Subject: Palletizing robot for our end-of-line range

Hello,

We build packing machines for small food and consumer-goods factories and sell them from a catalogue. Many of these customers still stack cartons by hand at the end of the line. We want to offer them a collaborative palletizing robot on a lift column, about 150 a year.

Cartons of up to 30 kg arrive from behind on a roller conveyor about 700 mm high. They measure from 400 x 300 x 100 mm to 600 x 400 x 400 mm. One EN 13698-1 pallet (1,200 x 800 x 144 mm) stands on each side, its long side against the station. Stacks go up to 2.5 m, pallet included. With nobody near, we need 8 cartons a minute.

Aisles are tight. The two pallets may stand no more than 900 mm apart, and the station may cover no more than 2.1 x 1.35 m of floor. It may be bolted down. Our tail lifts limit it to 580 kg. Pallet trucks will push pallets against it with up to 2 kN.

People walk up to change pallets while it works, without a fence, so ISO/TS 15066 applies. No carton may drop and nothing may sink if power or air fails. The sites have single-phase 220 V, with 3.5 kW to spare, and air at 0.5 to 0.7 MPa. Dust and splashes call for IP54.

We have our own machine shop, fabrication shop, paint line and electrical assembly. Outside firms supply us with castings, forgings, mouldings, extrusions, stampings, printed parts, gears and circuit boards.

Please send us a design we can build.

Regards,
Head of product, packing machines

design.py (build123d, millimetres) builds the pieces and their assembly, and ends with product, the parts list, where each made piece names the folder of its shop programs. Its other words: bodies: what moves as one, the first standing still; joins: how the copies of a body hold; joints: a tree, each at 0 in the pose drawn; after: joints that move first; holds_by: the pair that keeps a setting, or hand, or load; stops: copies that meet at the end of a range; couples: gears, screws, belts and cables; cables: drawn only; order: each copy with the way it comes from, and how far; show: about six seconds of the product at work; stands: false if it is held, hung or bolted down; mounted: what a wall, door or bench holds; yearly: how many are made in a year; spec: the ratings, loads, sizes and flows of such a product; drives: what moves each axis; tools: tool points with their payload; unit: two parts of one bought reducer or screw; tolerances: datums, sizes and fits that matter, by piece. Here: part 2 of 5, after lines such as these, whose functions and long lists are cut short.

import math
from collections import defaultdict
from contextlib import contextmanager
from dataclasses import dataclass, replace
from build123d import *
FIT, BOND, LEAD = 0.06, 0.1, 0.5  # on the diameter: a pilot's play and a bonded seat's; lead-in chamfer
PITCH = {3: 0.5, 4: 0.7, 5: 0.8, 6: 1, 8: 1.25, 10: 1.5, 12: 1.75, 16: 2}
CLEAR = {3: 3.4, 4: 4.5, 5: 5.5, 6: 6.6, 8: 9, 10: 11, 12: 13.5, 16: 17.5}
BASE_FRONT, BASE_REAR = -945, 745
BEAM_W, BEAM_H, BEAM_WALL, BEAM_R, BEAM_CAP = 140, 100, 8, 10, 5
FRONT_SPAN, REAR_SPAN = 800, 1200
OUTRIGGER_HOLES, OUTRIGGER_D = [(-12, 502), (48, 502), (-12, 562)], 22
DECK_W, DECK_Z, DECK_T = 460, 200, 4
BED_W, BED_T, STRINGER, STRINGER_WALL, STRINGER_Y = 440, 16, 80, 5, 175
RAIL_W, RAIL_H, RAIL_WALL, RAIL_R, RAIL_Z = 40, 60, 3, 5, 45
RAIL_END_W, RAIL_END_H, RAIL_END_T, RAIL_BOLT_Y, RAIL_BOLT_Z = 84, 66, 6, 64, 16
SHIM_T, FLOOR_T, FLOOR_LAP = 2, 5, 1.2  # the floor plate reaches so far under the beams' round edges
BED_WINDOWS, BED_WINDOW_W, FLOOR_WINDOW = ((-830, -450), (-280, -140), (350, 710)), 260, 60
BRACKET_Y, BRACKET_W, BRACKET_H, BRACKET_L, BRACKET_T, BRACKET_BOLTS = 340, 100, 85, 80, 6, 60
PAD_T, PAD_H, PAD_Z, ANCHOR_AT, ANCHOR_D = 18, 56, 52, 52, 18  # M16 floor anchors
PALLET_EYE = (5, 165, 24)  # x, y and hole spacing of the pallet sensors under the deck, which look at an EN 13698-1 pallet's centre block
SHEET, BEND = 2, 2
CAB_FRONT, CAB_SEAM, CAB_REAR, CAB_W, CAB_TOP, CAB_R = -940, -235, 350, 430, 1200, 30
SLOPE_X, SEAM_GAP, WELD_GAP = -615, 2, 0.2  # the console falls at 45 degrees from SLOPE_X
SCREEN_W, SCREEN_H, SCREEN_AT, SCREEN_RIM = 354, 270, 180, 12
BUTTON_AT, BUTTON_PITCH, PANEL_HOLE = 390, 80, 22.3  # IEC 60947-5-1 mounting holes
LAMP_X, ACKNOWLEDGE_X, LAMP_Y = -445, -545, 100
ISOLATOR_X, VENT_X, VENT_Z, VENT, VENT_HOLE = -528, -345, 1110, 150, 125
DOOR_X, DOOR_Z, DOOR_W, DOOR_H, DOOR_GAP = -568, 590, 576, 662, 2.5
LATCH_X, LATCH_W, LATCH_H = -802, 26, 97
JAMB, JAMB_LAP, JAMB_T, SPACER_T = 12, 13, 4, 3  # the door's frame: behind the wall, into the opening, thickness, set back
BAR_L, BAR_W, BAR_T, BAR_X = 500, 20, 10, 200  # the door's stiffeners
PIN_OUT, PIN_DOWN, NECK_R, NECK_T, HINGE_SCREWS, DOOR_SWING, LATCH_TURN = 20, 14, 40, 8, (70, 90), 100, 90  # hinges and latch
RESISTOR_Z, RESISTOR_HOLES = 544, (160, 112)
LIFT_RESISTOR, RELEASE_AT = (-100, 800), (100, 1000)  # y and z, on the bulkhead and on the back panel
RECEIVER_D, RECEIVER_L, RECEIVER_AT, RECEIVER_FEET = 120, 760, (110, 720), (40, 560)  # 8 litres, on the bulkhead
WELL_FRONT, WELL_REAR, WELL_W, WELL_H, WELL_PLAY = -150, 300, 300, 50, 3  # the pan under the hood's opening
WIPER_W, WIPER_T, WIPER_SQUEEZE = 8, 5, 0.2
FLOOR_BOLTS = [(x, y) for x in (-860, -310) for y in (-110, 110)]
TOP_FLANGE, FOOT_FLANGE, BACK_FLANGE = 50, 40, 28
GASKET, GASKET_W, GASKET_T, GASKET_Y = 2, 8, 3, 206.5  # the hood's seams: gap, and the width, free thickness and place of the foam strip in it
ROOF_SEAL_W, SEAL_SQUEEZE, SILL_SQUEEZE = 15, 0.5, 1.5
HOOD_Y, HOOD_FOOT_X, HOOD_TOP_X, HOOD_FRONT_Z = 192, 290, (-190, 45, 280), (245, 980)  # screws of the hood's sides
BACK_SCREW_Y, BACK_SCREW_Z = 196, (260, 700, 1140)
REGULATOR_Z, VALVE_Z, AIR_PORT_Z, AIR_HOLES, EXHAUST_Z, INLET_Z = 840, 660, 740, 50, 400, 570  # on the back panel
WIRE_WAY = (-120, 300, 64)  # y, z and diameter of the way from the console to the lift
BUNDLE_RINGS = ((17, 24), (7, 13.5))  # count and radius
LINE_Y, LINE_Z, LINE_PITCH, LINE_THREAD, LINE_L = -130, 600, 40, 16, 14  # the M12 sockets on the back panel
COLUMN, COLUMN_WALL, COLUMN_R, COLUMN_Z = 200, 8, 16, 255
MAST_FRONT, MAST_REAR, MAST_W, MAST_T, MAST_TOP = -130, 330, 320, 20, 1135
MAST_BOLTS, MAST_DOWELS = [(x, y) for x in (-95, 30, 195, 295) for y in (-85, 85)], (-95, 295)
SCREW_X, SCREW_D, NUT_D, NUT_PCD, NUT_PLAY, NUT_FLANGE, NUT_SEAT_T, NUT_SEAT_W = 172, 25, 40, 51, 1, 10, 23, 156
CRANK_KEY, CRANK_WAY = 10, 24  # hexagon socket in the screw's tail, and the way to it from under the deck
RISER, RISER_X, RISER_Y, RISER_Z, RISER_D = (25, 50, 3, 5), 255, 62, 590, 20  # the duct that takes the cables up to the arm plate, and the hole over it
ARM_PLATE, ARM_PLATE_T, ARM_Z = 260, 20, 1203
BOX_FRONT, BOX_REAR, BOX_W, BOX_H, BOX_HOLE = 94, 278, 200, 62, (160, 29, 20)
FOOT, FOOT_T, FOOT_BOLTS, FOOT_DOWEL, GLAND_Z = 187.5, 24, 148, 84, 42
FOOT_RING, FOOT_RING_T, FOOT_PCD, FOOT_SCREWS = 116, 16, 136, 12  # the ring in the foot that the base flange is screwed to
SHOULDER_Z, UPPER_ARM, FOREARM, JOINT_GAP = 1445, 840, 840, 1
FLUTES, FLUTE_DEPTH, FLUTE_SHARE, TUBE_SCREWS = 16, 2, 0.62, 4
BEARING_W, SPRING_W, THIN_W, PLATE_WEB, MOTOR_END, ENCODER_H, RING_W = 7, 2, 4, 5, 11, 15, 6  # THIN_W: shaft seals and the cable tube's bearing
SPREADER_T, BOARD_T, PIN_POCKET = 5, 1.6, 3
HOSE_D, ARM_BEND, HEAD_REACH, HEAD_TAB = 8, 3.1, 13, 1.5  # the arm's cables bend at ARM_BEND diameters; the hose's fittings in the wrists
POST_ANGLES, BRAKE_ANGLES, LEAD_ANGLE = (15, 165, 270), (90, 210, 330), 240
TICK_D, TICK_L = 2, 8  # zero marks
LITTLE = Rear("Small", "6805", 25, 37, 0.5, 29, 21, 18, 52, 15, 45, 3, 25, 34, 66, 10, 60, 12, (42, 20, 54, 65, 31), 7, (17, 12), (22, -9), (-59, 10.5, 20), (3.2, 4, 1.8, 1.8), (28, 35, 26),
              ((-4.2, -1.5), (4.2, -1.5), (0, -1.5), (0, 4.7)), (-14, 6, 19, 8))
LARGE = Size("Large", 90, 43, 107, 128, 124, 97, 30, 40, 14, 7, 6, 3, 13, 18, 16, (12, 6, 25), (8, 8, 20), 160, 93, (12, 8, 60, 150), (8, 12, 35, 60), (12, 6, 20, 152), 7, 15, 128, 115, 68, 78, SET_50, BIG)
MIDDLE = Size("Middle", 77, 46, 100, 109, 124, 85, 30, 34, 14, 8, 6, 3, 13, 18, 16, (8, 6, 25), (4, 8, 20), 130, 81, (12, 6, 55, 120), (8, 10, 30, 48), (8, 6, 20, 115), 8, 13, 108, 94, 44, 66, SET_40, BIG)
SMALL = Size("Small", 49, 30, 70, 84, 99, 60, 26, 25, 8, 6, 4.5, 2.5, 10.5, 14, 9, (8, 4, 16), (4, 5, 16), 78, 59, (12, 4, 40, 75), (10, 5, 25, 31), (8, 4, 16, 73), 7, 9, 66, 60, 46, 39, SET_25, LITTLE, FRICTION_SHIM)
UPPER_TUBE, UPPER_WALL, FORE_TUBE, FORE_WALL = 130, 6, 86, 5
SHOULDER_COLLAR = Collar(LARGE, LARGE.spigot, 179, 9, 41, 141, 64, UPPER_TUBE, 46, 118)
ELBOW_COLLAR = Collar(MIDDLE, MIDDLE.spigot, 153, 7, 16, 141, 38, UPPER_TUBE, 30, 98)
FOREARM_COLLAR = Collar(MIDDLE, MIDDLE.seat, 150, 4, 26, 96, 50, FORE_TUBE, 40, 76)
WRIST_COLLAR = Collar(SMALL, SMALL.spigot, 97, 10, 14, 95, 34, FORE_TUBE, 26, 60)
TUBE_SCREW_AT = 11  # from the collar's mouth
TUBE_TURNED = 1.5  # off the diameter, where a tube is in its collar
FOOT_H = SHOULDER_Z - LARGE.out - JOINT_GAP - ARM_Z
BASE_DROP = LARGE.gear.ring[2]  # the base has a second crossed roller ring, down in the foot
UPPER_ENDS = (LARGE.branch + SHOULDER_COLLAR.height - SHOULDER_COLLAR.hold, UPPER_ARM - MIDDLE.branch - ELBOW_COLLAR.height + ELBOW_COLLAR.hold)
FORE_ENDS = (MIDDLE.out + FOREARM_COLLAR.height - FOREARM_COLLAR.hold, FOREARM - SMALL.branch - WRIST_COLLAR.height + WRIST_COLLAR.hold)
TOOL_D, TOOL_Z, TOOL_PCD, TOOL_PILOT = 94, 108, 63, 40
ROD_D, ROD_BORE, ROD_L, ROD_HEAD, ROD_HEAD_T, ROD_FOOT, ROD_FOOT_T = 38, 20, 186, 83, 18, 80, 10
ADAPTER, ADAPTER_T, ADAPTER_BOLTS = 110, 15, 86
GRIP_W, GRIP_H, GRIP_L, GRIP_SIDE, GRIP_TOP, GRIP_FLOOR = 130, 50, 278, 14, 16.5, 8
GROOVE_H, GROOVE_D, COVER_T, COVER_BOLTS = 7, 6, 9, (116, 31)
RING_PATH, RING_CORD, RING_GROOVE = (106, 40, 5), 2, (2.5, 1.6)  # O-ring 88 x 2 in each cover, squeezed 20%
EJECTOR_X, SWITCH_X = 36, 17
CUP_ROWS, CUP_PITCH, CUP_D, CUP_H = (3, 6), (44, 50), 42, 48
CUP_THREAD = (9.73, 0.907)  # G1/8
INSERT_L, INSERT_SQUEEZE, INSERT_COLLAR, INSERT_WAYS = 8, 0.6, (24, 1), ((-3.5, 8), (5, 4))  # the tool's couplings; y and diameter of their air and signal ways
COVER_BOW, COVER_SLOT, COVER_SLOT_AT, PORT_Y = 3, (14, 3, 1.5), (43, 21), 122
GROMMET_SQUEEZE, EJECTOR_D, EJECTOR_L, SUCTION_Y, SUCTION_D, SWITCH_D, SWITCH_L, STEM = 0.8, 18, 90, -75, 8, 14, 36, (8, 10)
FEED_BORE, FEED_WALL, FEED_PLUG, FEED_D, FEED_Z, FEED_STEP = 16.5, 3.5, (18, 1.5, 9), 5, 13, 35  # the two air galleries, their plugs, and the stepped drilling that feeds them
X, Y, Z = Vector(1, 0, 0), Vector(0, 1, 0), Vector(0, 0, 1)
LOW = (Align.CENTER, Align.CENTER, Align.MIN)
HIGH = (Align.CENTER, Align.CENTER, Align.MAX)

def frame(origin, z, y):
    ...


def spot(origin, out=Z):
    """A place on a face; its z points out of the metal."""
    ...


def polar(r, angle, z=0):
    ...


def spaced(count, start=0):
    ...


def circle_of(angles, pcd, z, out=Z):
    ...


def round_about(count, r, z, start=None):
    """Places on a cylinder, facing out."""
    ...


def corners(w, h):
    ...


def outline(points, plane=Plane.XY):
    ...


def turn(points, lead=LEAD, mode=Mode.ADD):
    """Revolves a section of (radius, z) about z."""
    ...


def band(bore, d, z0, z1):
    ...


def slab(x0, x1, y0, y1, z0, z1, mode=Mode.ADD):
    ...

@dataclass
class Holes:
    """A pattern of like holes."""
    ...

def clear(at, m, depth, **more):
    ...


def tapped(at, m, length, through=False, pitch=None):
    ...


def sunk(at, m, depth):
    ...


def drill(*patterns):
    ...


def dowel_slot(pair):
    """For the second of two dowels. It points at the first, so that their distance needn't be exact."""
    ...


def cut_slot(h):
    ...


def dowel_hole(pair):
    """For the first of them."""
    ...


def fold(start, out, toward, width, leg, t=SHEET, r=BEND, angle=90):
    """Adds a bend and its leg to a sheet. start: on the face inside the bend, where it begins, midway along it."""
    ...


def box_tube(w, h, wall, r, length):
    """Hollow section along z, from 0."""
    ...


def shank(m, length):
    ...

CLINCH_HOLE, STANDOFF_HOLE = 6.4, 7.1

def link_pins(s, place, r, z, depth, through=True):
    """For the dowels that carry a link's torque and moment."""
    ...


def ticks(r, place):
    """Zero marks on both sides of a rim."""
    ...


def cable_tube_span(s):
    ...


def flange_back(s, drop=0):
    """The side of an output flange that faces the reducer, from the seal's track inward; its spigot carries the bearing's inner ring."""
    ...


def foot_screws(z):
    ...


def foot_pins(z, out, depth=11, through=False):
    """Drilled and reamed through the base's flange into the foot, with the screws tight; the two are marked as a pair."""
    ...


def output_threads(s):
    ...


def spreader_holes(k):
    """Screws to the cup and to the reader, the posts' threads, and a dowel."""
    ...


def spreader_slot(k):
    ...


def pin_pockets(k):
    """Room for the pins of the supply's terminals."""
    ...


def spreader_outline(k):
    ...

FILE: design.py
def make_heat_spreader(k):
    """Closes the motor housing's cup, holds the cable tube's bearing, and carries the board. The insulating heat film between them is left undrawn"""
    with BuildPart() as plate:
        extrude(spreader_outline(k), SPREADER_T)
        Cylinder(k.steady / 2, THIN_W, align=LOW, mode=Mode.SUBTRACT)
        Cone(k.steady / 2 + LEAD, k.steady / 2, LEAD, align=LOW, mode=Mode.SUBTRACT)
        with Locations(*pin_pockets(k).at):
            Cylinder(pin_pockets(k).d / 2, PIN_POCKET, align=HIGH, mode=Mode.SUBTRACT)
        drill(*spreader_holes(k))
        cut_slot(spreader_slot(k))
    return plate.part


def make_fuse_holder():
    """Its split foot snaps through the elbow link's ledge."""
    barb = -MIDDLE.ledge - 0.1
    with BuildPart() as holder:
        turn([(0, barb - 4), (2.2, barb - 4), (3.5, barb), (2.9, barb), (2.9, 0), (0, 0)], 0)
        slab(-1, 1, -4, 4, barb - 4, -2, Mode.SUBTRACT)
        Box(26, 20, 28, align=LOW)
    return holder.part


def board_clamp_screws(k, z):
    front, length, pitch, _ = k.clamp
    return [spot((side * pitch / 2, front - length / 2, z)) for side in (-1, 1)]


def make_cable_plate(k):
    """A horseshoe over the board. Its bridge carries the clamp of the cables that twist in the shaft; those from the branch are tied to the eyes of its two ears."""
    r, w, (front, length, *_) = k.post_pcd / 2, 3 * k.screw, k.clamp
    with BuildPart() as plate:
        with BuildSketch():
            Circle(r)
            with Locations((0, front - length / 2)):
                Rectangle(2 * r, length + 2, mode=Mode.INTERSECT)
            with Locations((0, front - length)):
                Rectangle(w, r + front - length, align=(Align.CENTER, Align.MAX))
            with BuildLine(mode=Mode.PRIVATE) as middle:
                CenterArc((0, 0), r, POST_ANGLES[1], 360 - POST_ANGLES[1] + POST_ANGLES[0])
            SlotArc(middle.edge(), w)
            for side, angle in zip((1, -1), POST_ANGLES):
                post, eye = polar(r, angle), Vector(side * k.supply[0], k.supply[1] + 1.5 * k.terminal)
                SlotCenterPoint((post + eye) / 2, eye, w - 1)
                with Locations(eye):
                    Circle(k.screw / 2, mode=Mode.SUBTRACT)
        extrude(amount=SHEET)
        drill(clear(circle_of(POST_ANGLES, k.post_pcd, SHEET), k.screw, SHEET), clear(board_clamp_screws(k, SHEET), 3, SHEET))
    return plate.part


def board_clamp_threads(k):
    return tapped(board_clamp_screws(k, 0), 3, 2 * (k.post - k.clamp[3]), True)


def make_board_clamp(k):
    """Hangs under the cable plate, and takes twist and pull off the terminals and the bus plug. Its halves and insert are drawn as one"""
    front, length, pitch, height = k.clamp
    with BuildPart() as clamp:
        slab(-pitch / 2 - 4, pitch / 2 + 4, front - length, front, 2 * (height - k.post), 0)
        drill(board_clamp_threads(k), *(Holes([spot((x, front, height - k.post), Y)], k.wires[core // 2] + 0.2, length) for core, (x, _) in enumerate(k.lanes[:3])))
    return clamp.part


PLATE_TOP = SMALL.deck + BOARD_T + LITTLE.post + SHEET  # of a wrist's cable plate
UNION_Z = cable_tube_span(SMALL)[1]


def hose_head(y, d, foot):
    """A fitting that stands over a wrist's shaft, with its inlet toward the branch and its tab under the clamp's screws."""
    front, length, pitch, _ = LITTLE.clamp
    with Locations((0, y, foot)):
        Cylinder(d / 2, PLATE_TOP + HOSE_D / 2 + 0.6 - foot, align=LOW)
    with Locations(spot((0, y, PLATE_TOP), Y)):
        Cylinder(HOSE_D / 2 + 0.4, HEAD_REACH - y, align=LOW)
    slab(-3, 3, front, y, PLATE_TOP, PLATE_TOP + HEAD_TAB)
    slab(-pitch / 2 - 3, pitch / 2 + 3, front - length, front, PLATE_TOP, PLATE_TOP + HEAD_TAB)
    drill(clear(board_clamp_screws(LITTLE, PLATE_TOP + HEAD_TAB), 3, HEAD_TAB))


def make_hose_elbow():
    """Turns the hose where the cap leaves no room for a bend. Its barbs and its bore are left undrawn"""
    with BuildPart() as elbow:
        hose_head(LITTLE.lanes[3][1], HOSE_D + 2, PLATE_TOP - HOSE_D)
    return elbow.part


def make_union_head():
    """Air and the tool's five wires cross the tool axis here, so that nothing twists. Seals, passages and brushes are left undrawn"""
    with BuildPart() as head:
        hose_head(0, LITTLE.way, UNION_Z + 0.5)
        turn([(0, UNION_Z), (5.05, UNION_Z), (5.05, UNION_Z + 8), (6.05, UNION_Z + 8), (6.05, UNION_Z + 12), (0, UNION_Z + 12)], 0, Mode.SUBTRACT)
    return head.part


UNION_L = 30


def make_union_rotor():
    """Bonded into the cable tube, with which its hose and lead turn."""
    r = (LITTLE.way - BOND) / 2
    with BuildPart() as rotor:
        turn([(0, UNION_Z - UNION_L), (r, UNION_Z - UNION_L), (r, UNION_Z), (5, UNION_Z), (5, UNION_Z + 8.05), (6, UNION_Z + 8.05), (6, UNION_Z + 11.95), (0, UNION_Z + 11.95)], 0.3)
    return rotor.part


# ---------------------------------------------------------------- foot, collars and tubes
FOOT_DRAFT, FOOT_BORE, FOOT_SEAT = 1, LARGE.spigot - 10, FOOT_H - BASE_DROP - LARGE.socket


def foot_skin(stock=0):
    with BuildPart() as skin:
        with BuildSketch(Plane.XY.offset(-stock)):
            RectangleRounded(FOOT, FOOT, 6)
        extrude(amount=FOOT_T + stock, taper=FOOT_DRAFT)
        with BuildSketch(Plane.XY.offset(FOOT_T)):
            Circle(LARGE.r + 1)
        extrude(amount=FOOT_H - FOOT_T + stock, taper=FOOT_DRAFT)
        fillet(skin.edges().filter_by(GeomType.CIRCLE).filter_by(lambda e: abs(e.radius - LARGE.r - 1) < 0.01), 2)
    return skin.part


def foot_dowels(z, out):
    return [spot((side * FOOT_DOWEL, -side * FOOT_DOWEL / 2, z), out) for side in (-1, 1)]


def foot_dowel_seats():
    return Holes(foot_dowels(0, -Z), 8, 14, reamed=True, through=False)


def foot_holes():
    return [clear([spot((x, y, FOOT_T)) for x, y in corners(FOOT_BOLTS, FOOT_BOLTS)], 12, FOOT_T, counter=(20, 12)), dowel_hole(foot_dowel_seats()),
            clear(foot_screws(FOOT_SEAT - FOOT_RING_T), 8, FOOT_RING_T), foot_pins(FOOT_SEAT, Z), tapped([spot((LARGE.r + 1, 0, GLAND_Z), X)], 25, 18, True, 1.5)]


def foot_ticks():
    return ticks(LARGE.neck, Pos(0, 0, FOOT_H))


def foot_bore():
    """Over the flange's pilot a skirt stands round the base's second bearing."""
    under, step, ring, pilot, skirt = FOOT_SEAT - FOOT_RING_T, FOOT_H - BASE_DROP, FOOT_RING / 2, LARGE.spigot / 2, LARGE.seat / 2 + 0.5
    return [(FOOT_BORE / 2 + LEAD, 0), (FOOT_BORE / 2, LEAD), (FOOT_BORE / 2, under), (ring, under), (ring, FOOT_SEAT), (pilot, FOOT_SEAT), (pilot, step - LEAD), (pilot + LEAD, step),
            (skirt, step), (skirt, FOOT_H - LEAD), (skirt + LEAD, FOOT_H)]


def make_foot():
    with BuildPart() as foot:
        add(foot_skin())
        turn([(0, 0), *foot_bore(), (0, FOOT_H)], 0, Mode.SUBTRACT)
        with Locations(*foot_ticks()):
            Cylinder(TICK_D / 2, TICK_L, align=HIGH, mode=Mode.SUBTRACT)
        drill(*foot_holes())
        cut_slot(dowel_slot(foot_dowel_seats()))
    return foot.part


def collar_section(c):
    plug, seat, floor = (c.plug - FIT) / 2, (c.tube - TUBE_TURNED) / 2 + BOND, c.height - c.hold
    end, inner = 0.5 - c.size.socket, max(c.plug / 2 - c.size.rim, c.bore / 2)
    inside = [(c.bore / 2, -2), (inner, -2)] * (inner > c.bore / 2)
    return [(inner, end), (plug, end), (plug, 0), (c.d / 2, 0), (c.d / 2, c.land), (c.ring / 2, c.cone), (c.ring / 2, c.height), (seat, c.height), (seat, floor), (c.bore / 2, floor), *inside]


def collar_holes(c):
    s, rim = c.size, min(c.size.rim, (c.plug - c.bore) / 2) + 0.5
    return [tapped(round_about(s.radial[0], c.plug / 2, -s.socket / 2), s.radial[1], rim, True),
            sunk(round_about(TUBE_SCREWS, c.ring / 2, c.height - TUBE_SCREW_AT, 0), 5, (c.ring - c.tube + TUBE_TURNED) / 2), link_pins(s, Pos(), c.plug / 2, -s.socket / 2, rim)]


def make_collar(c):
    with BuildPart() as collar:
        turn(collar_section(c))
        drill(*collar_holes(c))
    return collar.part


def fluted_section(d, wall):
    half = FLUTE_SHARE * 180 / FLUTES
    with BuildSketch() as section:
        with BuildLine():
            for a in spaced(FLUTES, 180 / FLUTES):
                ThreePointArc(polar(d / 2, a - half), polar(d / 2 - FLUTE_DEPTH, a), polar(d / 2, a + half))
                ThreePointArc(polar(d / 2, a + half), polar(d / 2, a + 180 / FLUTES), polar(d / 2, a + 360 / FLUTES - half))
        make_face()
        Circle(d / 2 - wall, mode=Mode.SUBTRACT)
    return section.sketch


UPPER = (UPPER_TUBE, UPPER_WALL, UPPER_ENDS[1] - UPPER_ENDS[0], SHOULDER_COLLAR, ELBOW_COLLAR)
FORE = (FORE_TUBE, FORE_WALL, FORE_ENDS[1] - FORE_ENDS[0], FOREARM_COLLAR, WRIST_COLLAR)


def arm_tube_holes(d, wall, length, root, tip):
    return tapped([p for z in (root.hold - TUBE_SCREW_AT, length - tip.hold + TUBE_SCREW_AT) for p in round_about(TUBE_SCREWS, (d - TUBE_TURNED) / 2, z, 0)], 5, wall, True)


def make_arm_tube(d, wall, length, root, tip):
    with BuildPart() as tube:
        extrude(fluted_section(d, wall), length)
        for span in ((0, root.hold + LEAD), (length - tip.hold - LEAD, length)):
            turn(band(d - TUBE_TURNED, d + 2, *span), 0, Mode.SUBTRACT)
        drill(arm_tube_holes(d, wall, length, root, tip))
    return tube.part


# ---------------------------------------------------------------- tool
TOOL_ANGLES, TOOL_DOWEL_ANGLE = spaced(4, 45), 0


def tool_flange_section():
    s, recess = SMALL, 6 - TOOL_Z
    return [(TOOL_PILOT / 2, -TOOL_Z), (TOOL_D / 2, -TOOL_Z), (TOOL_D / 2, -s.out - JOINT_GAP), *flange_back(s),
            (s.rear.way / 2, recess + INSERT_L + 2), (ROD_BORE / 2, recess + INSERT_L + 2), (ROD_BORE / 2, recess), (TOOL_PILOT / 2, recess)]


def tool_flange_holes():
    return [output_threads(SMALL), tapped(circle_of(TOOL_ANGLES, TOOL_PCD, -TOOL_Z, -Z), 6, 12), Holes(circle_of([TOOL_DOWEL_ANGLE], TOOL_PCD, -TOOL_Z, -Z), 6, 9, reamed=True, through=False)]


def make_tool_flange():
    with BuildPart() as flange:
        turn(tool_flange_section())
        drill(*tool_flange_holes())
    return flange.part


def rod_section():
    pilot, waist = (TOOL_PILOT - FIT) / 2, ROD_FOOT_T - ROD_L
    return [(ROD_BORE / 2, -ROD_L - 4), (pilot, -ROD_L - 4), (pilot, -ROD_L), (ROD_FOOT / 2, -ROD_L), (ROD_FOOT / 2, waist), (ROD_D / 2, waist), (ROD_D / 2, -ROD_HEAD_T),
            (ROD_HEAD / 2, -ROD_HEAD_T), (ROD_HEAD / 2, 0), (pilot, 0), (pilot, 4), (ROD_BORE / 2, 4)]


def rod_holes():
    """The lower threads lie in line with the upper screws, and let their driver through."""
    return [clear(circle_of(TOOL_ANGLES, TOOL_PCD, 0), 6, ROD_HEAD_T), tapped(circle_of(TOOL_ANGLES, TOOL_PCD, -ROD_L, -Z), 8, ROD_FOOT_T, True),
            Holes(circle_of([TOOL_DOWEL_ANGLE], TOOL_PCD, 0), 6, 9, reamed=True, through=False)]


def make_rod():
    with BuildPart() as rod:
        turn(rod_section())
        drill(*rod_holes())
    return rod.part


def adapter_holes():
    return [clear(circle_of(TOOL_ANGLES, TOOL_PCD, 0, -Z), 8, ADAPTER_T, counter=(14, 8.5)),
            clear([spot((x, y, ADAPTER_T)) for x, y in corners(ADAPTER_BOLTS, ADAPTER_BOLTS)], 6, ADAPTER_T, counter=(11, 6.5)),
            Holes([spot((0, 0, ADAPTER_T))], ROD_BORE, ADAPTER_T, counter=(TOOL_PILOT, 5)), Holes([spot((0, 0, 0), -Z)], ROD_BORE, ADAPTER_T, counter=(INSERT_COLLAR[0] + 3, 2 * INSERT_COLLAR[1]))]


def make_adapter():
    with BuildPart() as plate:
        with BuildSketch():
            RectangleRounded(ADAPTER, ADAPTER, 3)
        extrude(amount=ADAPTER_T)
        drill(*adapter_holes())
    return plate.part


def gripper_outline():
    """Across the gripper: a groove for sensors in each side."""
    w, h, g, c = GRIP_W / 2, GRIP_H / 2, GROOVE_H / 2, 2
    side = [(w - c, -h), (w, c - h), (w, -g), (w - GROOVE_D, -g), (w - GROOVE_D, g), (w, g), (w, h - c), (w - c, h)]
    return side + [(-x, -y) for x, y in side]


def chamber_outline():
    """It reaches the outer rows of cups under the two air galleries, which have their own walls."""
    w, neck, a, b, wing, c = GRIP_W / 2 - GRIP_SIDE, EJECTOR_X - FEED_BORE / 2 - FEED_WALL, GRIP_FLOOR - GRIP_H / 2, GRIP_H / 2 - GRIP_TOP, -FEED_BORE / 2 - FEED_WALL, 1
    half = [(w - c, a), (w, a + c), (w, wing - c), (w - c, wing), (neck + c, wing), (neck, wing + c), (neck, b - c), (neck - c, b)]
    return half + [(-x, z) for x, z in half[::-1]]


def cup_places():
    return [spot((p.position.X, p.position.Y, -GRIP_H / 2), -Z) for p in GridLocations(*CUP_PITCH, *CUP_ROWS).local_locations]


def gripper_holes():
    """The vacuum's side: cups, the ejectors' suction ports behind two of them, and the way for the leads. Then the screws' threads."""
    top, ends = GRIP_H / 2, [spot((x, side * GRIP_L / 2, z), Y * side) for side in (-1, 1) for x, z in corners(*COVER_BOLTS)]
    suction = [spot((side * CUP_PITCH[0], SUCTION_Y, -top), -Z) for side in (-1, 1)]
    return [tapped(cup_places(), CUP_THREAD[0], GRIP_FLOOR, True, CUP_THREAD[1]), Holes(suction, SUCTION_D, top - 3, through=False), lead_way(), tapped(ends, 5, 14),
            Holes([spot((x, y, top)) for x, y in corners(ADAPTER_BOLTS, ADAPTER_BOLTS)], 6, 11, 9.2, PITCH[6], through=False)]


def lead_way():
    return Holes([spot((0, INSERT_WAYS[1][0], GRIP_H / 2 - INSERT_L))], FEED_D, GRIP_TOP - INSERT_L)


def feed_holes():
    """The supply runs in the metal: down from the tool plug, across, and down into both galleries. The first four patterns are plugged; the last is the ejectors' seats."""
    top, y, (m, pitch, length), step = GRIP_H / 2, INSERT_WAYS[0][0], FEED_PLUG, GRIP_W / 2 - FEED_STEP
    galleries = [[spot((side * EJECTOR_X, end * GRIP_L / 2, 0), Y * end) for side in (-1, 1)] for end in (1, -1)]
    return [Holes([spot((GRIP_W / 2, y, FEED_Z), X)], 8, FEED_STEP, 10, PITCH[8], through=False), Holes([spot((side * EJECTOR_X, y, top)) for side in (-1, 1)], 8, top - 5, 7, PITCH[8], through=False),
            tapped(galleries[0], m, length + 1, pitch=pitch), Holes([spot((side * GRIP_W / 2, PORT_Y, 0), X * side) for side in (-1, 1)], CUP_THREAD[0], GRIP_W / 2 - EJECTOR_X - 4, GRIP_SIDE + 2, CUP_THREAD[1], through=False),
            Holes([spot((step, y, FEED_Z), X)], FEED_D, step + EJECTOR_X, through=False), Holes([spot((0, y, top - INSERT_L))], FEED_D, top - INSERT_L - FEED_Z, through=False),
            Holes(galleries[1], EJECTOR_D, EJECTOR_L + 2, reamed=True, through=False)]


def make_gripper_body():
    with BuildPart() as body:
        extrude(outline(gripper_outline(), Plane.XZ), GRIP_L / 2, both=True)
        extrude(outline(chamber_outline(), Plane.XZ), GRIP_L / 2, both=True, mode=Mode.SUBTRACT)
        with BuildSketch(Plane.XZ), GridLocations(2 * EJECTOR_X, 0, 2, 1):
            Circle(FEED_BORE / 2)
        extrude(amount=GRIP_L / 2, both=True, mode=Mode.SUBTRACT)
        with Locations((0, 0, GRIP_H / 2)):
            Cylinder(ROD_BORE / 2, INSERT_L, align=HIGH, mode=Mode.SUBTRACT)
        drill(*gripper_holes(), *feed_holes())
    return body.part


def cover_holes(ports):
    screws = clear([spot((x, y, COVER_T)) for x, y in corners(*COVER_BOLTS)], 5, COVER_T, counter=(10, 5))
    return [screws] + [tapped([spot((side * x, 0, COVER_T)) for side in (-1, 1)], m, COVER_T, True, 1) for x, m in ((EJECTOR_X, 14), (SWITCH_X, 12)) if ports]


def ring_outline(offset=0):
    w, h, r = RING_PATH
    with BuildSketch() as sketch:
        RectangleRounded(w + 2 * offset, h + 2 * offset, r + offset)
    return sketch.sketch


def cover_slots():
    """The ends of the two blind slots in a cover's face."""
    (length, width, _), (x, y) = COVER_SLOT, COVER_SLOT_AT
    return [[Vector(side * x + end * (length - width) / 2, y, COVER_T) for end in (-1, 1)] for side in (-1, 1)]


def make_end_cover(ports):
    w, h = GRIP_W / 2 + 1, (GRIP_H + 1) / 2
    with BuildPart() as cover:
        with BuildSketch() as sketch:
            with BuildLine():
                for side in (-1, 1):
                    Line((-w, side * h), (w, side * h))
                    ThreePointArc((side * w, -h), (side * (w + COVER_BOW), 0), (side * w, h))
            make_face()
            fillet(sketch.vertices(), 4)
        extrude(amount=COVER_T)
        extrude(ring_outline(RING_GROOVE[0] / 2) - ring_outline(-RING_GROOVE[0] / 2), RING_GROOVE[1], dir=Z, mode=Mode.SUBTRACT)
        with BuildSketch(Plane.XY.offset(COVER_T)), Locations(*((side * COVER_SLOT_AT[0], COVER_SLOT_AT[1]) for side in (-1, 1))):
            SlotOverall(*COVER_SLOT[:2])
        extrude(amount=-COVER_SLOT[2], mode=Mode.SUBTRACT)
        drill(*cover_holes(ports))
    return cover.part


def make_cover_ring():
    """As it lies in its groove."""
    with BuildPart() as ring:
        with BuildSketch(Plane.XZ), Locations((RING_PATH[0] / 2, 0)):
            Circle(RING_CORD / 2)
        sweep(path=ring_outline().wire())
    return ring.part


def make_cup():
    """Bellows cup on its G1/8 nipple; z points away from the gripper."""
    r, m = CUP_D / 2, CUP_THREAD[0] / 2
    with BuildPart() as cup:
        with BuildSketch(Plane.XZ):
            with BuildLine():
                Polyline((r - 7, 8), (11, 7), (11, 0), (m, 0), (m, -7), (2.5, -7), (2.5, 10), (r - 8, 10))
                ThreePointArc((r - 8, 10), (r - 2, 20), (r - 8, 30))
                Polyline((r - 8, 30), (r - 8, 32), (r - 3.5, 36), (r - 8, 40), (r - 2, CUP_H), (r, CUP_H), (r, CUP_H - 1), (r - 5.5, 40), (r - 0.5, 36), (r - 6, 31))
                ThreePointArc((r - 6, 31), (r, 20), (r - 7, 8))
            make_face()
        revolve(axis=Axis.Z)
    return cup.part


def make_cartridge(m, d, length, mouth, port, port_at, waist=0):
    """Screwed into the cover from inside. Its port lies across the body, open to the chamber; the mouth is an ejector's exhaust, the release valve's air inlet,
    or the vent of the switch's reference side. An ejector takes its air at the stem. What works between them, and the O-rings on each side of its waist, are left undrawn"""
    stem, end = STEM[0] / 2, length + STEM[1]
    with BuildPart() as unit:
        turn([(mouth / 2, 1 - COVER_T), (m / 2, 1 - COVER_T), (m / 2, 0), (d / 2, 0), (d / 2, length), (stem, length), (stem, end - LEAD), (stem - LEAD, end), (0, end), (0, 0), (mouth / 2, 0)], 0)
        if waist:
            turn(band(waist, d + 2, port_at - port / 2 - 1, port_at + port / 2 + 1), 0, Mode.SUBTRACT)
        with Locations(spot((0, 0, port_at), Y)):
            Cylinder(port / 2, d, mode=Mode.SUBTRACT)
    return unit.part


def make_tool_insert(plug):
    """Half of a coupling for one hose and five wires, which closes as its flange is screwed on. Drawn free: its bore squeezes it, and the flanges trap its collar."""
    r, (collar, t) = (ROD_BORE + INSERT_SQUEEZE) / 2, INSERT_COLLAR
    with BuildPart() as insert:
        turn([(0, -INSERT_L), (r, -INSERT_L), (r, 0), (collar / 2, 0), (collar / 2, t), (0, t)], 0.3)
        for y, d in INSERT_WAYS:
            with Locations((0, y, t)):
                Cylinder(d / 2 - 0.1 * plug, INSERT_L - 2 * plug, align=LOW if plug else HIGH, mode=Mode.ADD if plug else Mode.SUBTRACT)
        with Locations((0, INSERT_WAYS[0][0])):
            Cylinder(2.5, 3 * INSERT_L, mode=Mode.SUBTRACT)
    return insert.part


# ---------------------------------------------------------------- base
BASE_L, BASE_X = BASE_REAR - BASE_FRONT, (BASE_REAR + BASE_FRONT) / 2
BEAM_GAP = BASE_L - 2 * BEAM_W
RAIL_L = BEAM_GAP - 2 * (RAIL_END_T + SHIM_T)
BED_L = BASE_L - 4 * DECK_T
SENSOR_WAY, SENSOR_LEADS = (-420, 0, 18), 3.5  # x, y and diameter of the hole for the pallet sensors' leads, and their y in it
BRACKET_R = 8


def make_flat(w, h, t, r, holes=()):
    with BuildPart() as plate:
        with BuildSketch():
            RectangleRounded(w, h, r)
        extrude(amount=t)
        drill(*holes)
    return plate.part


def beam_holes(span):
    """A beam lies along its z, with y up; the rails bolt to the face that looks at the other beam."""
    inward, middle = (-1 if span == REAR_SPAN else 1), span / 2 - BEAM_CAP
    rails = [spot((inward * BEAM_W / 2, RAIL_Z - BEAM_H / 2 + up, middle + side * (FRONT_SPAN / 2 - RAIL_BOLT_Y)), X * inward) for side in (-1, 1) for up in (-RAIL_BOLT_Z, RAIL_BOLT_Z)]
    outriggers = [spot((x, BEAM_H / 2, middle + side * y), Y) for side in (-1, 1) for x, y in OUTRIGGER_HOLES]
    return [tapped(rails, 8, BEAM_WALL, True)] + [Holes(outriggers, OUTRIGGER_D, BEAM_WALL)] * (span == REAR_SPAN)


def make_beam(span):
    with BuildPart() as beam:
        box_tube(BEAM_W, BEAM_H, BEAM_WALL, BEAM_R, span - 2 * BEAM_CAP)
        drill(*beam_holes(span))
    return beam.part

def make_beam_cap():
    return make_flat(BEAM_W, BEAM_H, BEAM_CAP, BEAM_R)


def pad_holes():
    return tapped([spot((side * BRACKET_BOLTS / 2, 0, PAD_T)) for side in (-1, 1)], 12, PAD_T, True)


def make_bracket_pad():
    return make_flat(BRACKET_W, PAD_H, PAD_T, 4, [pad_holes()])


def make_floor_bracket():
    """Stands on the floor with its back at x = 0."""
    heel = BRACKET_T + BRACKET_R
    with BuildPart() as bracket:
        with BuildSketch(Plane.YZ) as back:
            with Locations((0, heel)):
                Rectangle(BRACKET_W, BRACKET_H - heel, align=(Align.CENTER, Align.MIN))
            fillet(back.vertices().group_by(Axis.Y)[-1], 10)
            with Locations((0, PAD_Z + 2)), GridLocations(BRACKET_BOLTS, 0, 2, 1):
                SlotOverall(38, CLEAR[12], rotation=90, mode=Mode.SUBTRACT)
        extrude(amount=BRACKET_T)
        fold((BRACKET_T, 0, heel), -Z, X, BRACKET_W, 0, BRACKET_T, BRACKET_R)
        with BuildSketch() as toe:
            with Locations((heel, 0)):
                Rectangle(BRACKET_L - heel, BRACKET_W, align=(Align.MIN, Align.CENTER))
            fillet(toe.vertices().group_by(Axis.X)[-1], 15)
            with Locations((ANCHOR_AT, 0)):
                Circle(ANCHOR_D / 2, mode=Mode.SUBTRACT)
        extrude(amount=BRACKET_T)
    return bracket.part


def deck_bolts(z):
    """Size and places of the screws for mast, console and hood."""
    return [(m, [spot((x - BASE_X, y, z)) for x, y in places]) for m, places in ((16, MAST_BOLTS), (8, FLOOR_BOLTS), (6, [(HOOD_FOOT_X, side * HOOD_Y) for side in (-1, 1)]))]


def mast_dowels(z, x0=0, depth=MAST_T):
    """Drilled and reamed through the mast's foot and the bed plate at once, with the screws tight; the two are marked as a pair."""
    return Holes([spot((x - x0, 0, z)) for x in MAST_DOWELS], 12, depth, reamed=True)


def sensor_way(z, depth):
    return Holes([spot((SENSOR_WAY[0] - BASE_X, SENSOR_WAY[1], z))], SENSOR_WAY[2], depth)


def crank_way(z, depth):
    return Holes([spot((SCREW_X - BASE_X, 0, z))], CRANK_WAY, depth)


def make_deck():
    """A channel, with its top at z = 0."""
    flat = DECK_W / 2 - 2 * DECK_T
    with BuildPart() as deck:
        Box(BASE_L, 2 * flat, DECK_T, align=HIGH)
        for side in (-1, 1):
            fold((0, side * flat, -DECK_T), Y * side, -Z, BASE_L, DECK_Z - BEAM_H - 2 * DECK_T, DECK_T, DECK_T)
        drill(*(clear(at, m, DECK_T) for m, at in deck_bolts(0)), clear(mast_dowels(0, BASE_X).at, 12, DECK_T), sensor_way(0, DECK_T), crank_way(0, DECK_T))
    return deck.part


def make_deck_end():
    with BuildPart() as end:
        with BuildSketch() as sketch:
            Rectangle(DECK_W - 2 * DECK_T - 2 * WELD_GAP, DECK_Z - BEAM_H - DECK_T - WELD_GAP, align=(Align.CENTER, Align.MIN))
            fillet(sketch.vertices().group_by(Axis.Y)[-1], DECK_T)
        extrude(amount=DECK_T)
    return end.part


def bed_holes():
    return [tapped(at, m, BED_T, True) for m, at in deck_bolts(BED_T)] + [mast_dowels(BED_T, BASE_X, BED_T), sensor_way(BED_T, BED_T), crank_way(BED_T, BED_T)]


def make_bed_plate():
    with BuildPart() as plate:
        with BuildSketch():
            RectangleRounded(BED_L, BED_W, 8)
            for a, b in BED_WINDOWS:
                with Locations(((a + b) / 2 - BASE_X, 0)):
                    RectangleRounded(b - a, BED_WINDOW_W, 30, mode=Mode.SUBTRACT)
        extrude(amount=BED_T)
        drill(*bed_holes())
    return plate.part


def make_floor_plate():
    """Ties the beams together at the floor; a driver reaches the pallet sensors through it."""
    windows = Holes([spot((PALLET_EYE[0] - BASE_X, side * STRINGER_Y, FLOOR_T)) for side in (-1, 1)], FLOOR_WINDOW, FLOOR_T)
    return make_flat(BEAM_GAP + 2 * FLOOR_LAP, FRONT_SPAN, FLOOR_T, 2, [windows])


def stringer_holes():
    x, _, pitch = PALLET_EYE
    return tapped([spot((0, -STRINGER / 2, BED_L / 2 + x - BASE_X + side * pitch / 2), -Y) for side in (-1, 1)], 4, STRINGER_WALL, True)


def make_stringer():
    with BuildPart() as tube:
        box_tube(STRINGER, STRINGER, STRINGER_WALL, 2 * STRINGER_WALL, BED_L)
        drill(stringer_holes())
    return tube.part


def make_pallet_rail():
    with BuildPart() as tube:
        box_tube(RAIL_W, RAIL_H, RAIL_WALL, RAIL_R, RAIL_L)
    return tube.part


def rail_end_holes():
    return clear([spot((RAIL_BOLT_Y - RAIL_END_W / 2, side * RAIL_BOLT_Z, RAIL_END_T)) for side in (-1, 1)], 8, RAIL_END_T)


def make_rail_end(t=RAIL_END_T):
    """Thin, it is the shim that takes up what welding leaves between rail and beam."""
    return make_flat(RAIL_END_W, RAIL_END_H, t, 4, [rail_end_holes()])


def make_pallet_sensor():
    with BuildPart() as sensor:
        Box(36, 22, 11, align=LOW)
        for side in (-1, 1):
            with Locations(spot((0, side * 11, 6), Y * side)):
                Cylinder(3.5, 1, align=HIGH, mode=Mode.SUBTRACT)
        drill(clear([spot((side * PALLET_EYE[2] / 2, 0, 11)) for side in (-1, 1)], 4, 11))
    return sensor.part


# ---------------------------------------------------------------- cabinet; its sheets have z = 0 on the deck
CAB_H, CAB_Y = CAB_TOP - DECK_Z, CAB_W / 2
INNER_Y, INNER_R = CAB_Y - SHEET - WELD_GAP, CAB_R - SHEET - WELD_GAP
TURN = SHEET + BEND  # from a bent sheet's outside to where its bend begins
SLOPE = Plane((SLOPE_X, 0, CAB_H), x_dir=-Y, z_dir=(-1, 0, 1))
ON_DECK = Pos(0, 0, DECK_Z)


def slope_z(x):
    return CAB_H + x - SLOPE_X


def on_slope(y, down):
    return SLOPE.location * Pos(-y, -down)


def button_places():
    """The emergency stop first, then start, pause and reset."""
    return [on_slope((1.5 - k) * BUTTON_PITCH, BUTTON_AT) for k in range(4)]


def top_places(x):
    return [spot((x, side * LAMP_Y, CAB_H)) for side in (-1, 1)]


def on_wall(x, z, side):
    return frame((x, side * CAB_Y, z - DECK_Z), Y * side, Z)


def resistor_screws():
    return [spot((CAB_FRONT, y, RESISTOR_Z - DECK_Z + z), -X) for y, z in corners(*RESISTOR_HOLES)]


def make_console():
    """Front and both sides in one sheet, rolled round the two upright corners."""
    x, y = CAB_FRONT + CAB_R, CAB_Y - CAB_R
    with BuildPart() as shell:
        slab(CAB_FRONT, CAB_FRONT + SHEET, -y, y, 0, slope_z(CAB_FRONT + SHEET))
        for side in (-1, 1):
            with BuildPart() as corner:
                fold((CAB_FRONT + SHEET, side * y, slope_z(x) / 2), Y * side, X, slope_z(x), 0, SHEET, CAB_R - SHEET)
                with BuildPart(mode=Mode.SUBTRACT):
                    for a in range(0, 91, 15):
                        way = polar(1, side * (180 - a))
                        with BuildSketch(Plane((x, side * y, slope_z(x + (CAB_R - SHEET) * way.X)), x_dir=way, z_dir=way.cross(Z))):
                            with Locations((CAB_R, 0)):
                                Rectangle(10, 2 * CAB_R, align=(Align.CENTER, Align.MIN))
                    loft()
            extrude(outline([(x, 0), (CAB_SEAM, 0), (CAB_SEAM, CAB_H), (SLOPE_X, CAB_H), (x, slope_z(x))], Plane.XZ.offset(-side * CAB_Y)), SHEET, dir=-Y * side)
        with BuildSketch(on_wall(DOOR_X, DOOR_Z, 1)):
            RectangleRounded(DOOR_W, DOOR_H, 2)
        with BuildSketch(on_wall(VENT_X, VENT_Z, -1)):
            RectangleRounded(VENT_HOLE, VENT_HOLE, 2)
        extrude(amount=-SHEET, mode=Mode.SUBTRACT)
        drill(Holes([on_wall(ISOLATOR_X, VENT_Z, -1)], PANEL_HOLE, SHEET), clear(resistor_screws(), 5, SHEET))
    return shell.part


def make_console_lid():
    setback, length = TURN * math.tan(math.pi / 8), (SLOPE_X - CAB_FRONT - SHEET - WELD_GAP) * math.sqrt(2)
    oblique = INNER_R * math.sqrt(2)
    with BuildPart() as lid:
        slab(SLOPE_X + setback, CAB_SEAM - SHEET, -INNER_Y, INNER_Y, CAB_H - SHEET, CAB_H)
        fold((SLOPE_X + setback, 0, CAB_H - SHEET), -X, -Z, 2 * INNER_Y, 0, angle=45)
        with BuildSketch(SLOPE):
            with BuildLine():
                for side in (-1, 1):
                    Polyline((0, -setback), (side * INNER_Y, -setback), (side * INNER_Y, oblique - length))
                    rim = [(side * (INNER_Y - INNER_R + INNER_R * p.X), oblique - length - oblique * p.Y) for p in (polar(1, 15 * k) for k in range(7))]
                    for k in (0, 2, 4):
                        ThreePointArc(*rim[k:k + 3])
                    Line(rim[-1], (0, -length))
            make_face()
            with Locations((0, -SCREEN_AT)):
                RectangleRounded(SCREEN_W - 2 * SCREEN_RIM + 1, SCREEN_H - 2 * SCREEN_RIM + 1, 2, mode=Mode.SUBTRACT)
        extrude(amount=-SHEET)
        drill(Holes(button_places() + top_places(LAMP_X) + top_places(ACKNOWLEDGE_X), PANEL_HOLE, SHEET))
    return lid.part


def front_screws(x, out, sides=(-1, 1)):
    return [spot((x, side * HOOD_Y, z - DECK_Z), out) for side in sides for z in HOOD_FRONT_Z]


def bundle_place(k):
    return [Vector(), *(polar(r, a) for count, r in BUNDLE_RINGS for a in spaced(count))][k]


def on_bulkhead(y, z):
    """On its side toward the lift."""
    return frame((CAB_SEAM, y, z - DECK_Z), X, Z)


BULKHEAD_VENT = on_bulkhead(0, EXHAUST_Z)
ON_BULKHEAD = {"Braking resistor": (on_bulkhead(*LIFT_RESISTOR) * Rot(0, 0, 90), RESISTOR_HOLES), "Air receiver": (on_bulkhead(*RECEIVER_AT), RECEIVER_FEET)}


def bulkhead_screws(place, pitches):
    return [place * spot((x, y, -SHEET), -Z) for x, y in corners(*pitches)]


def make_bulkhead():
    """The console's floor and rear wall"""
    y, z, d = WIRE_WAY
    with BuildPart() as wall:
        with BuildSketch() as floor:
            with Locations((CAB_SEAM - TURN, 0)):
                Rectangle(CAB_SEAM - TURN - CAB_FRONT - SHEET - WELD_GAP, 2 * INNER_Y, align=(Align.MAX, Align.CENTER))
            fillet(floor.vertices().group_by(Axis.X)[0], INNER_R)
        extrude(amount=SHEET)
        fold((CAB_SEAM - TURN, 0, SHEET), X, Z, 2 * INNER_Y, CAB_H - TURN)
        with BuildSketch(BULKHEAD_VENT):
            RectangleRounded(VENT_HOLE, VENT_HOLE, 2)
        extrude(amount=-SHEET, mode=Mode.SUBTRACT)
        drill(clear([spot((*p, SHEET)) for p in FLOOR_BOLTS], 8, SHEET), clear(front_screws(CAB_SEAM, X), 6, SHEET))
        drill(*(clear(bulkhead_screws(*unit), 5, SHEET) for unit in ON_BULKHEAD.values()))
        drill(Holes([spot((CAB_SEAM, y, z - DECK_Z), X)], d, SHEET), Holes([spot((*SENSOR_WAY[:2], SHEET))], SENSOR_WAY[2], SHEET))
    return wall.part


LEAF_W, LEAF_H, HINGE_Z = DOOR_W - 2 * DOOR_GAP, DOOR_H - 2 * DOOR_GAP, (BAR_L + BAR_W) / 2
PIN_X, KNUCKLE, LATCH_DEPTH, LATCH_STOP = -DOOR_W / 2 - PIN_OUT, 10, 20, 10
LATCH_STEP, LATCH_SCREWS, LATCH_CLAMP_T, LATCH_RAMP = 5, 80, 6, (20, 2.5)


def make_door():
    """Its outside is z = 0, and it hangs on its -x edge."""
    with BuildPart() as door:
        with BuildSketch():
            RectangleRounded(LEAF_W, LEAF_H, 2)
            with Locations((DOOR_X - LATCH_X, 0)):
                RectangleRounded(LATCH_W - 4, LATCH_H - 6, 1, mode=Mode.SUBTRACT)
        extrude(amount=-SHEET)
    return door.part


def make_door_ring(outside, inside, t):
    """A frame whose edges lie so far outside and inside the door's opening."""
    with BuildPart() as ring:
        with BuildSketch():
            RectangleRounded(DOOR_W + 2 * outside, DOOR_H + 2 * outside, 4)
            RectangleRounded(DOOR_W - 2 * inside, DOOR_H - 2 * inside, 2, mode=Mode.SUBTRACT)
        extrude(amount=-t)
    return ring.part


def bar_holes():
    return tapped([spot((PIN_X + x, 0, -BAR_T / 2), -Z) for x in HINGE_SCREWS], 6, BAR_T, True)


def make_door_bar():
    with BuildPart() as bar:
        Box(BAR_L, BAR_W, BAR_T)
        drill(bar_holes())
    return bar.part


def make_hinge_bracket():
    """Welded inside the wall; the pin lies along y."""
    wall = PIN_DOWN - SHEET
    with BuildPart() as bracket:
        slab(-18, PIN_OUT - JAMB, -22, 22, wall - 4, wall)
        for y in (-22, BAR_W / 2 + 0.2):
            with BuildSketch(Plane.XZ.offset(-y)):
                SlotCenterPoint((0, 3), (0, 0), KNUCKLE)
            extrude(amount=22 - BAR_W / 2 - 0.2, dir=Y)
        with Locations(spot((0, 0, 0), Y)):
            Cylinder(2.55, 44, mode=Mode.SUBTRACT)
    return bracket.part


def neck_holes():
    """Wide, so that the door's gap can be set."""
    return Holes([spot((x, 0, PIN_DOWN - SHEET - BAR_T - NECK_T), -Z) for x in HINGE_SCREWS], 7.5, NECK_T)


def make_hinge_neck():
    """A goose neck round the door's frame; with the door open, its arm lies on the frame's back."""
    with BuildPart() as neck:
        with BuildSketch(Plane.XZ):
            with BuildLine(mode=Mode.PRIVATE) as way:
                CenterArc((0, 0), NECK_R, -3, 3 - DOOR_SWING)
            SlotArc(way.edge(), NECK_T)
            SlotCenterPoint(polar(NECK_R / 2, -DOOR_SWING), (0, 0), KNUCKLE)
            with Locations((NECK_R, PIN_DOWN - SHEET - BAR_T)):
                Rectangle(HINGE_SCREWS[1] + 10 - NECK_R, NECK_T, align=(Align.MIN, Align.MAX))
            Circle(2.55, mode=Mode.SUBTRACT)
        extrude(amount=BAR_W / 2, both=True)
        drill(neck_holes())
    return neck.part


def make_hinge_pin():
    with BuildPart() as pin:
        turn([*shank(5, 44), (2.5, 0), (4, 0), (4, 3), (0, 3)], 0)
    return pin.part


def barbs(width, length, depth):
    """Two spring catches that hold a unit in its cut-out, behind the sheet."""
    for side in (-1, 1):
        x = side * width / 2
        extrude(outline([(x - side * 1.5, 0), (x, 0), (x, -SHEET), (x + side * 1.1, -SHEET), (x, -depth), (x - side * 1.5, -depth)], Plane.XZ), length / 2, both=True)


def latch_screws(z):
    return [spot((0, side * LATCH_SCREWS / 2, z), -Z) for side in (-1, 1)]


def latch_threads():
    return Holes(latch_screws(-LATCH_STEP), 4, 6, 5.8, PITCH[4], through=False)


def make_latch():
    """Flush swing handle, drawn folded into its dish and as one with it"""
    with BuildPart() as latch:
        with BuildSketch():
            RectangleRounded(LATCH_W, LATCH_H, 2)
        extrude(amount=2.5)
        with BuildSketch(Plane.XY.offset(2.5)):
            RectangleRounded(LATCH_W - 8, LATCH_H - 10, 2)
            RectangleRounded(LATCH_W - 10, LATCH_H - 12, 1, mode=Mode.SUBTRACT)
        extrude(amount=-1.5, mode=Mode.SUBTRACT)
        Box(LATCH_W - 5, LATCH_H - 7, LATCH_STEP, align=HIGH)
        Box(LATCH_W - 10, LATCH_H - 27, LATCH_DEPTH, align=HIGH)
        drill(latch_threads())
        with Locations((0, 0, -LATCH_DEPTH)):
            Cylinder(4.15, 16, align=LOW, mode=Mode.SUBTRACT)
        with Locations((0, -LATCH_STOP, -LATCH_DEPTH)):
            Cylinder(2, 4, align=HIGH)
    return latch.part


def latch_clamp_holes():
    return sunk(latch_screws(-SHEET - LATCH_CLAMP_T), 4, LATCH_CLAMP_T)


def make_latch_clamp():
    """Stands on the door's back, and its screws draw the latch's flange against the front."""
    with BuildPart() as clamp:
        with Locations((0, 0, -SHEET)):
            Box(LATCH_W + 8, LATCH_H + 4, LATCH_CLAMP_T, align=HIGH)
        Box(LATCH_W - 4, LATCH_H - 6, LATCH_STEP + 0.2, align=HIGH, mode=Mode.SUBTRACT)
        Box(LATCH_W - 9, LATCH_H - 26, LATCH_DEPTH, align=HIGH, mode=Mode.SUBTRACT)
        drill(latch_clamp_holes())
    return clamp.part


def make_latch_tongue():
    """Its ramped nose draws the door onto its seal, and bears on the back of the frame."""
    nose, face, (run, rise) = LATCH_X - DOOR_X + DOOR_W / 2 - JAMB_LAP + 2, -SHEET - SPACER_T - JAMB_T, LATCH_RAMP
    with BuildPart() as tongue:
        with BuildSketch(Plane.XY.offset(-LATCH_DEPTH - 0.2)):
            Circle(15)
            Polygon((0, -10), (nose, -run), (nose + 7, -run), (nose + 7, run), (nose, run), (0, 10), align=None)
            with BuildLine(mode=Mode.PRIVATE) as way:
                CenterArc((0, 0), LATCH_STOP, -91.5, 3 - LATCH_TURN)
            SlotArc(way.edge(), 4.6, mode=Mode.SUBTRACT)
        extrude(amount=-5)
        extrude(outline([(-run, -LATCH_DEPTH - 1), (run, -LATCH_DEPTH - 1), (run, face - rise), (3, face), (-3, face), (-run, face - rise)], Plane.YZ.offset(nose)), 7, dir=X)
        turn(band(0, 8, -LATCH_DEPTH - 1, 15 - LATCH_DEPTH), 0)
    return tongue.part


def make_vent(blows):
    """Louvred grille. Its 120 mm fan blows in at the side (1) and out at the back (-1); the bulkhead's grille between them has none (0). Filter mat and gasket are left undrawn"""
    window = VENT - 10
    with BuildPart() as vent:
        with BuildSketch():
            RectangleRounded(VENT, VENT, 3)
        extrude(amount=10)
        slab(-window / 2, window / 2, -window / 2, window / 2, 2, 10, Mode.SUBTRACT)
        for k in range(11):
            y = window * ((k + 0.9) / 11 - 0.5)
            extrude(outline([(y, 2), (y - 4, 10), (y - 9, 10), (y - 3, 2)], Plane.YZ), window / 2, both=True)
        Box(VENT_HOLE - 6, VENT_HOLE - 1, 40, align=HIGH)
        barbs(VENT_HOLE - 1, 40, 10)
        turn(band(0, 114, -40, 2), 0, Mode.SUBTRACT)
        if blows:
            turn(band(0, 44, -40, -8), 0)
            for a in spaced(7):
                with Locations(Rot(0, 0, a) * Pos(39, 0, -24) * Rot(35 * blows, 0, 0)):
                    Box(36, 24, 1.5)
            slab(-58, 58, -3, 3, -40, -37)
    return vent.part


def make_screen():
    with BuildPart() as screen:
        with BuildSketch():
            RectangleRounded(SCREEN_W, SCREEN_H, 4)
        extrude(amount=4)
        with BuildSketch(Plane.XY.offset(4)):
            Rectangle(304, 228)  # 15 inch
        extrude(amount=-0.8, mode=Mode.SUBTRACT)
        with BuildSketch():
            RectangleRounded(SCREEN_W - 2 * SCREEN_RIM, SCREEN_H - 2 * SCREEN_RIM, 2)
        extrude(amount=-42)
        for side in (-1, 1):
            with Locations((side * (SCREEN_W / 2 - SCREEN_RIM), 0, -24)), GridLocations(0, SCREEN_H / 2, 1, 2):
                Box(12, 14, 6, mode=Mode.SUBTRACT)
    return screen.part


def make_screen_clamp():
    """Hooks into the screen's side and jacks against the sheet."""
    with BuildPart() as clamp:
        slab(-5.5, 14, -6.8, 6.8, -27, -21.2)
        with Locations((8, 0, -SHEET)):
            Cylinder(2.5, 32, align=HIGH)
    return clamp.part


STEM_D, STEM_L = 22, 22


def make_operator(head):
    """A 22 mm panel device with its own gasket; head is its section above the panel."""
    with BuildPart() as device:
        turn([(0, -STEM_L), (STEM_D / 2, -STEM_L), (STEM_D / 2, 0), *head], 0)
    return device.part


def make_emergency_stop():
    return make_operator([(15, 0), (15, 4), (12, 6), (12, 17), (20, 22), (20, 28), (17, 31), (10, 33), (0, 33.5)])


def make_button():
    return make_operator([(14, 0), (14, 1.5), (12.5, 3), (10, 3), (10, 2), (9.5, 2), (9.5, 3), (0, 3.3)])


def make_release_button():
    """Its collar guards it, and it springs back when let go."""
    return make_operator([(16, 0), (16, 14), (13, 14), (13, 3), (0, 3)])


def make_lamp():
    with BuildPart() as lamp:
        add(make_operator([(16, 0), (16, 3), (0, 3)]))
        with Locations((0, 0, 3)):
            Sphere(15.5, arc_size1=0, align=LOW)
    return lamp.part


def make_isolator_knob():
    with BuildPart() as knob:
        add(make_operator([(19, 0), (19, 19), (17, 21), (0, 21)]))
        with BuildSketch():
            RectangleRounded(48, 48, 3)
        extrude(amount=9)
        with BuildSketch(Plane.XY.offset(21)):
            SlotOverall(42, 10, rotation=90)
        extrude(amount=14, taper=4)
    return knob.part


def make_contact_block(w, h, depth):
    """Screws onto a panel device's stem from behind the sheet."""
    with BuildPart() as block:
        turn(band(0, 30, -14, 0))
        slab(-w / 2, w / 2, -h / 2, h / 2, -depth, -14)
        Cylinder(STEM_D / 2, STEM_L, align=HIGH, mode=Mode.SUBTRACT)
    return block.part


HOOD_FRONT, HOOD_REAR = CAB_SEAM + GASKET + TURN, CAB_REAR - SHEET - GASKET - TURN
SEAM_Z = (GASKET + 2 * TURN, CAB_H - 2 * TURN)  # the ends of the sides' upright flanges


def back_screws(x, out, sides=(-1, 1)):
    return [spot((x, side * BACK_SCREW_Y, z - DECK_Z), out) for side in sides for z in BACK_SCREW_Z]


def top_screws(z, out, sides=(-1, 1)):
    return [spot((x, side * HOOD_Y, z), out) for side in sides for x in HOOD_TOP_X]


def make_hood_side(side):
    """Either side comes off by itself, for work on the lift with the arm in place. Its flanges stand on foam strips, with a standoff or spacer at each screw."""
    middle, length, y, (low, high) = (HOOD_FRONT + HOOD_REAR) / 2, HOOD_REAR - HOOD_FRONT, CAB_Y - SHEET, SEAM_Z
    mitre = [(HOOD_REAR - TOP_FLANGE + TURN + GASKET, CAB_Y - TOP_FLANGE), (HOOD_REAR, CAB_Y - TURN - GASKET), (HOOD_REAR, CAB_Y - TURN)]
    with BuildPart() as panel:
        slab(HOOD_FRONT, HOOD_REAR, y, CAB_Y, GASKET + TURN, CAB_H - TURN)
        fold((middle, y, GASKET + TURN), -Z, -Y, length, FOOT_FLANGE - TURN)
        fold((middle, y, CAB_H - TURN), Z, -Y, length, 0)
        extrude(outline([(HOOD_FRONT, CAB_Y - TURN), (HOOD_FRONT, CAB_Y - TOP_FLANGE), *mitre], Plane.XY.offset(CAB_H)), SHEET, dir=-Z)
        fold((HOOD_REAR, y, (low + high) / 2), X, -Y, high - low, BACK_FLANGE - TURN)
        fold((HOOD_FRONT, y, (low + high) / 2), -X, -Y, high - low, FOOT_FLANGE - TURN)
        drill(Holes([spot((HOOD_FOOT_X, HOOD_Y, GASKET + SHEET))], 7.5, SHEET), clear(top_screws(CAB_H, Z, (1,)), 6, SHEET))
        drill(Holes(back_screws(HOOD_REAR + TURN, X, (1,)) + front_screws(HOOD_FRONT - TURN, -X, (1,)), STANDOFF_HOLE, SHEET))
        if side < 0:
            mirror(about=Plane.XZ, mode=Mode.REPLACE)
    return panel.part


def make_strip(w, length, t):
    """Foam, stuck on by its underside, and drawn free."""
    with BuildPart() as strip:
        Box(w, length, t, align=LOW)
    return strip.part


def make_roof_seal():
    """Stuck under the hood top's rim, and drawn free. It presses on bulkhead, sides and back panel and on the ends of the upright flanges, and so shuts the roof's seams and corners."""
    length, width = CAB_REAR - SHEET - CAB_SEAM, CAB_W - 2 * SHEET
    with BuildPart() as seal:
        with BuildSketch(), Locations((CAB_SEAM + length / 2, 0)):
            Rectangle(length + 2 * SEAL_SQUEEZE, width + 2 * SEAL_SQUEEZE)
            Rectangle(length - 2 * ROOF_SEAL_W, width - 2 * ROOF_SEAL_W, mode=Mode.SUBTRACT)
        extrude(amount=-(CAB_H - 2 * SHEET - SEAM_Z[1] + SEAL_SQUEEZE))
    return seal.part


def arm_plate_outline(play=0):
    with BuildSketch() as sketch:
        Rectangle(ARM_PLATE + 2 * play, ARM_PLATE + 2 * play)
        Rectangle(BOX_REAR + play, BOX_W + 2 * play, align=(Align.MIN, Align.CENTER))
        fillet(sketch.vertices(), 4)
    return sketch.sketch


def make_hood_top():
    with BuildPart() as top:
        slab(CAB_SEAM + SEAM_GAP, HOOD_REAR + GASKET, TURN + 1 - CAB_Y, CAB_Y - TURN - 1, 0, SHEET)
        extrude(arm_plate_outline(3), SHEET, mode=Mode.SUBTRACT)
        drill(Holes(top_screws(SHEET, Z), CLINCH_HOLE, SHEET))
    return top.part


def riser_outline(play=0):
    with BuildSketch() as sketch, Locations((RISER_X, RISER_Y)):
        RectangleRounded(RISER[0] + 2 * play, RISER[1] + 2 * play, RISER[3] + play)
    return sketch.sketch


def column_outline(play=0):
    with BuildSketch() as sketch:
        RectangleRounded(COLUMN + 2 * play, COLUMN + 2 * play, COLUMN_R + play)
    return sketch.sketch


def make_hood_well():
    """Shuts the hood under the arm plate at every height: only column and riser pass through its floor, each in a wiper. Its corners are welded shut"""
    x0, x1, y = WELL_FRONT + TURN, WELL_REAR - TURN, WELL_W / 2 - TURN
    with BuildPart() as pan:
        slab(x0, x1, -y, y, 0, SHEET)
        for side, x in ((-1, x0), (1, x1)):
            fold((x, 0, SHEET), X * side, Z, 2 * y - SHEET, WELL_H - TURN)
            fold(((x0 + x1) / 2, side * y, SHEET), Y * side, Z, x1 - x0 - SHEET, WELL_H - TURN)
        for opening in (column_outline, riser_outline):
            extrude(opening(WELL_PLAY), SHEET, mode=Mode.SUBTRACT)
    return pan.part


def make_wiper(round_what):
    """Drawn free; its lip presses on what slides through it."""
    with BuildPart() as wiper:
        extrude(round_what(WIPER_W), WIPER_T)
        extrude(round_what(-WIPER_SQUEEZE), WIPER_T, mode=Mode.SUBTRACT)
        extrude(round_what(1.5), WIPER_T - 2, mode=Mode.SUBTRACT)
    return wiper.part


def on_back(y, z, inside=False):
    return frame((CAB_REAR - SHEET * inside, y, z - DECK_Z), -X if inside else X, Z)


def air_screws(z, inside):
    return [on_back(side * AIR_HOLES / 2, z, inside) for side in (-1, 1)]


GLAND_PLACES = [on_back(-60, INLET_Z), on_back(0, AIR_PORT_Z)]  # mains, air
LINE_SOCKETS = [(f"{kind} socket", on_back(LINE_Y, LINE_Z + k * LINE_PITCH))  # Ethernet; carton sensor, conveyor; the line's stop chain, and a guard for each side
                for k, kind in enumerate(("Ethernet", "Line", "Line", "Safety", "Safety", "Safety"))]
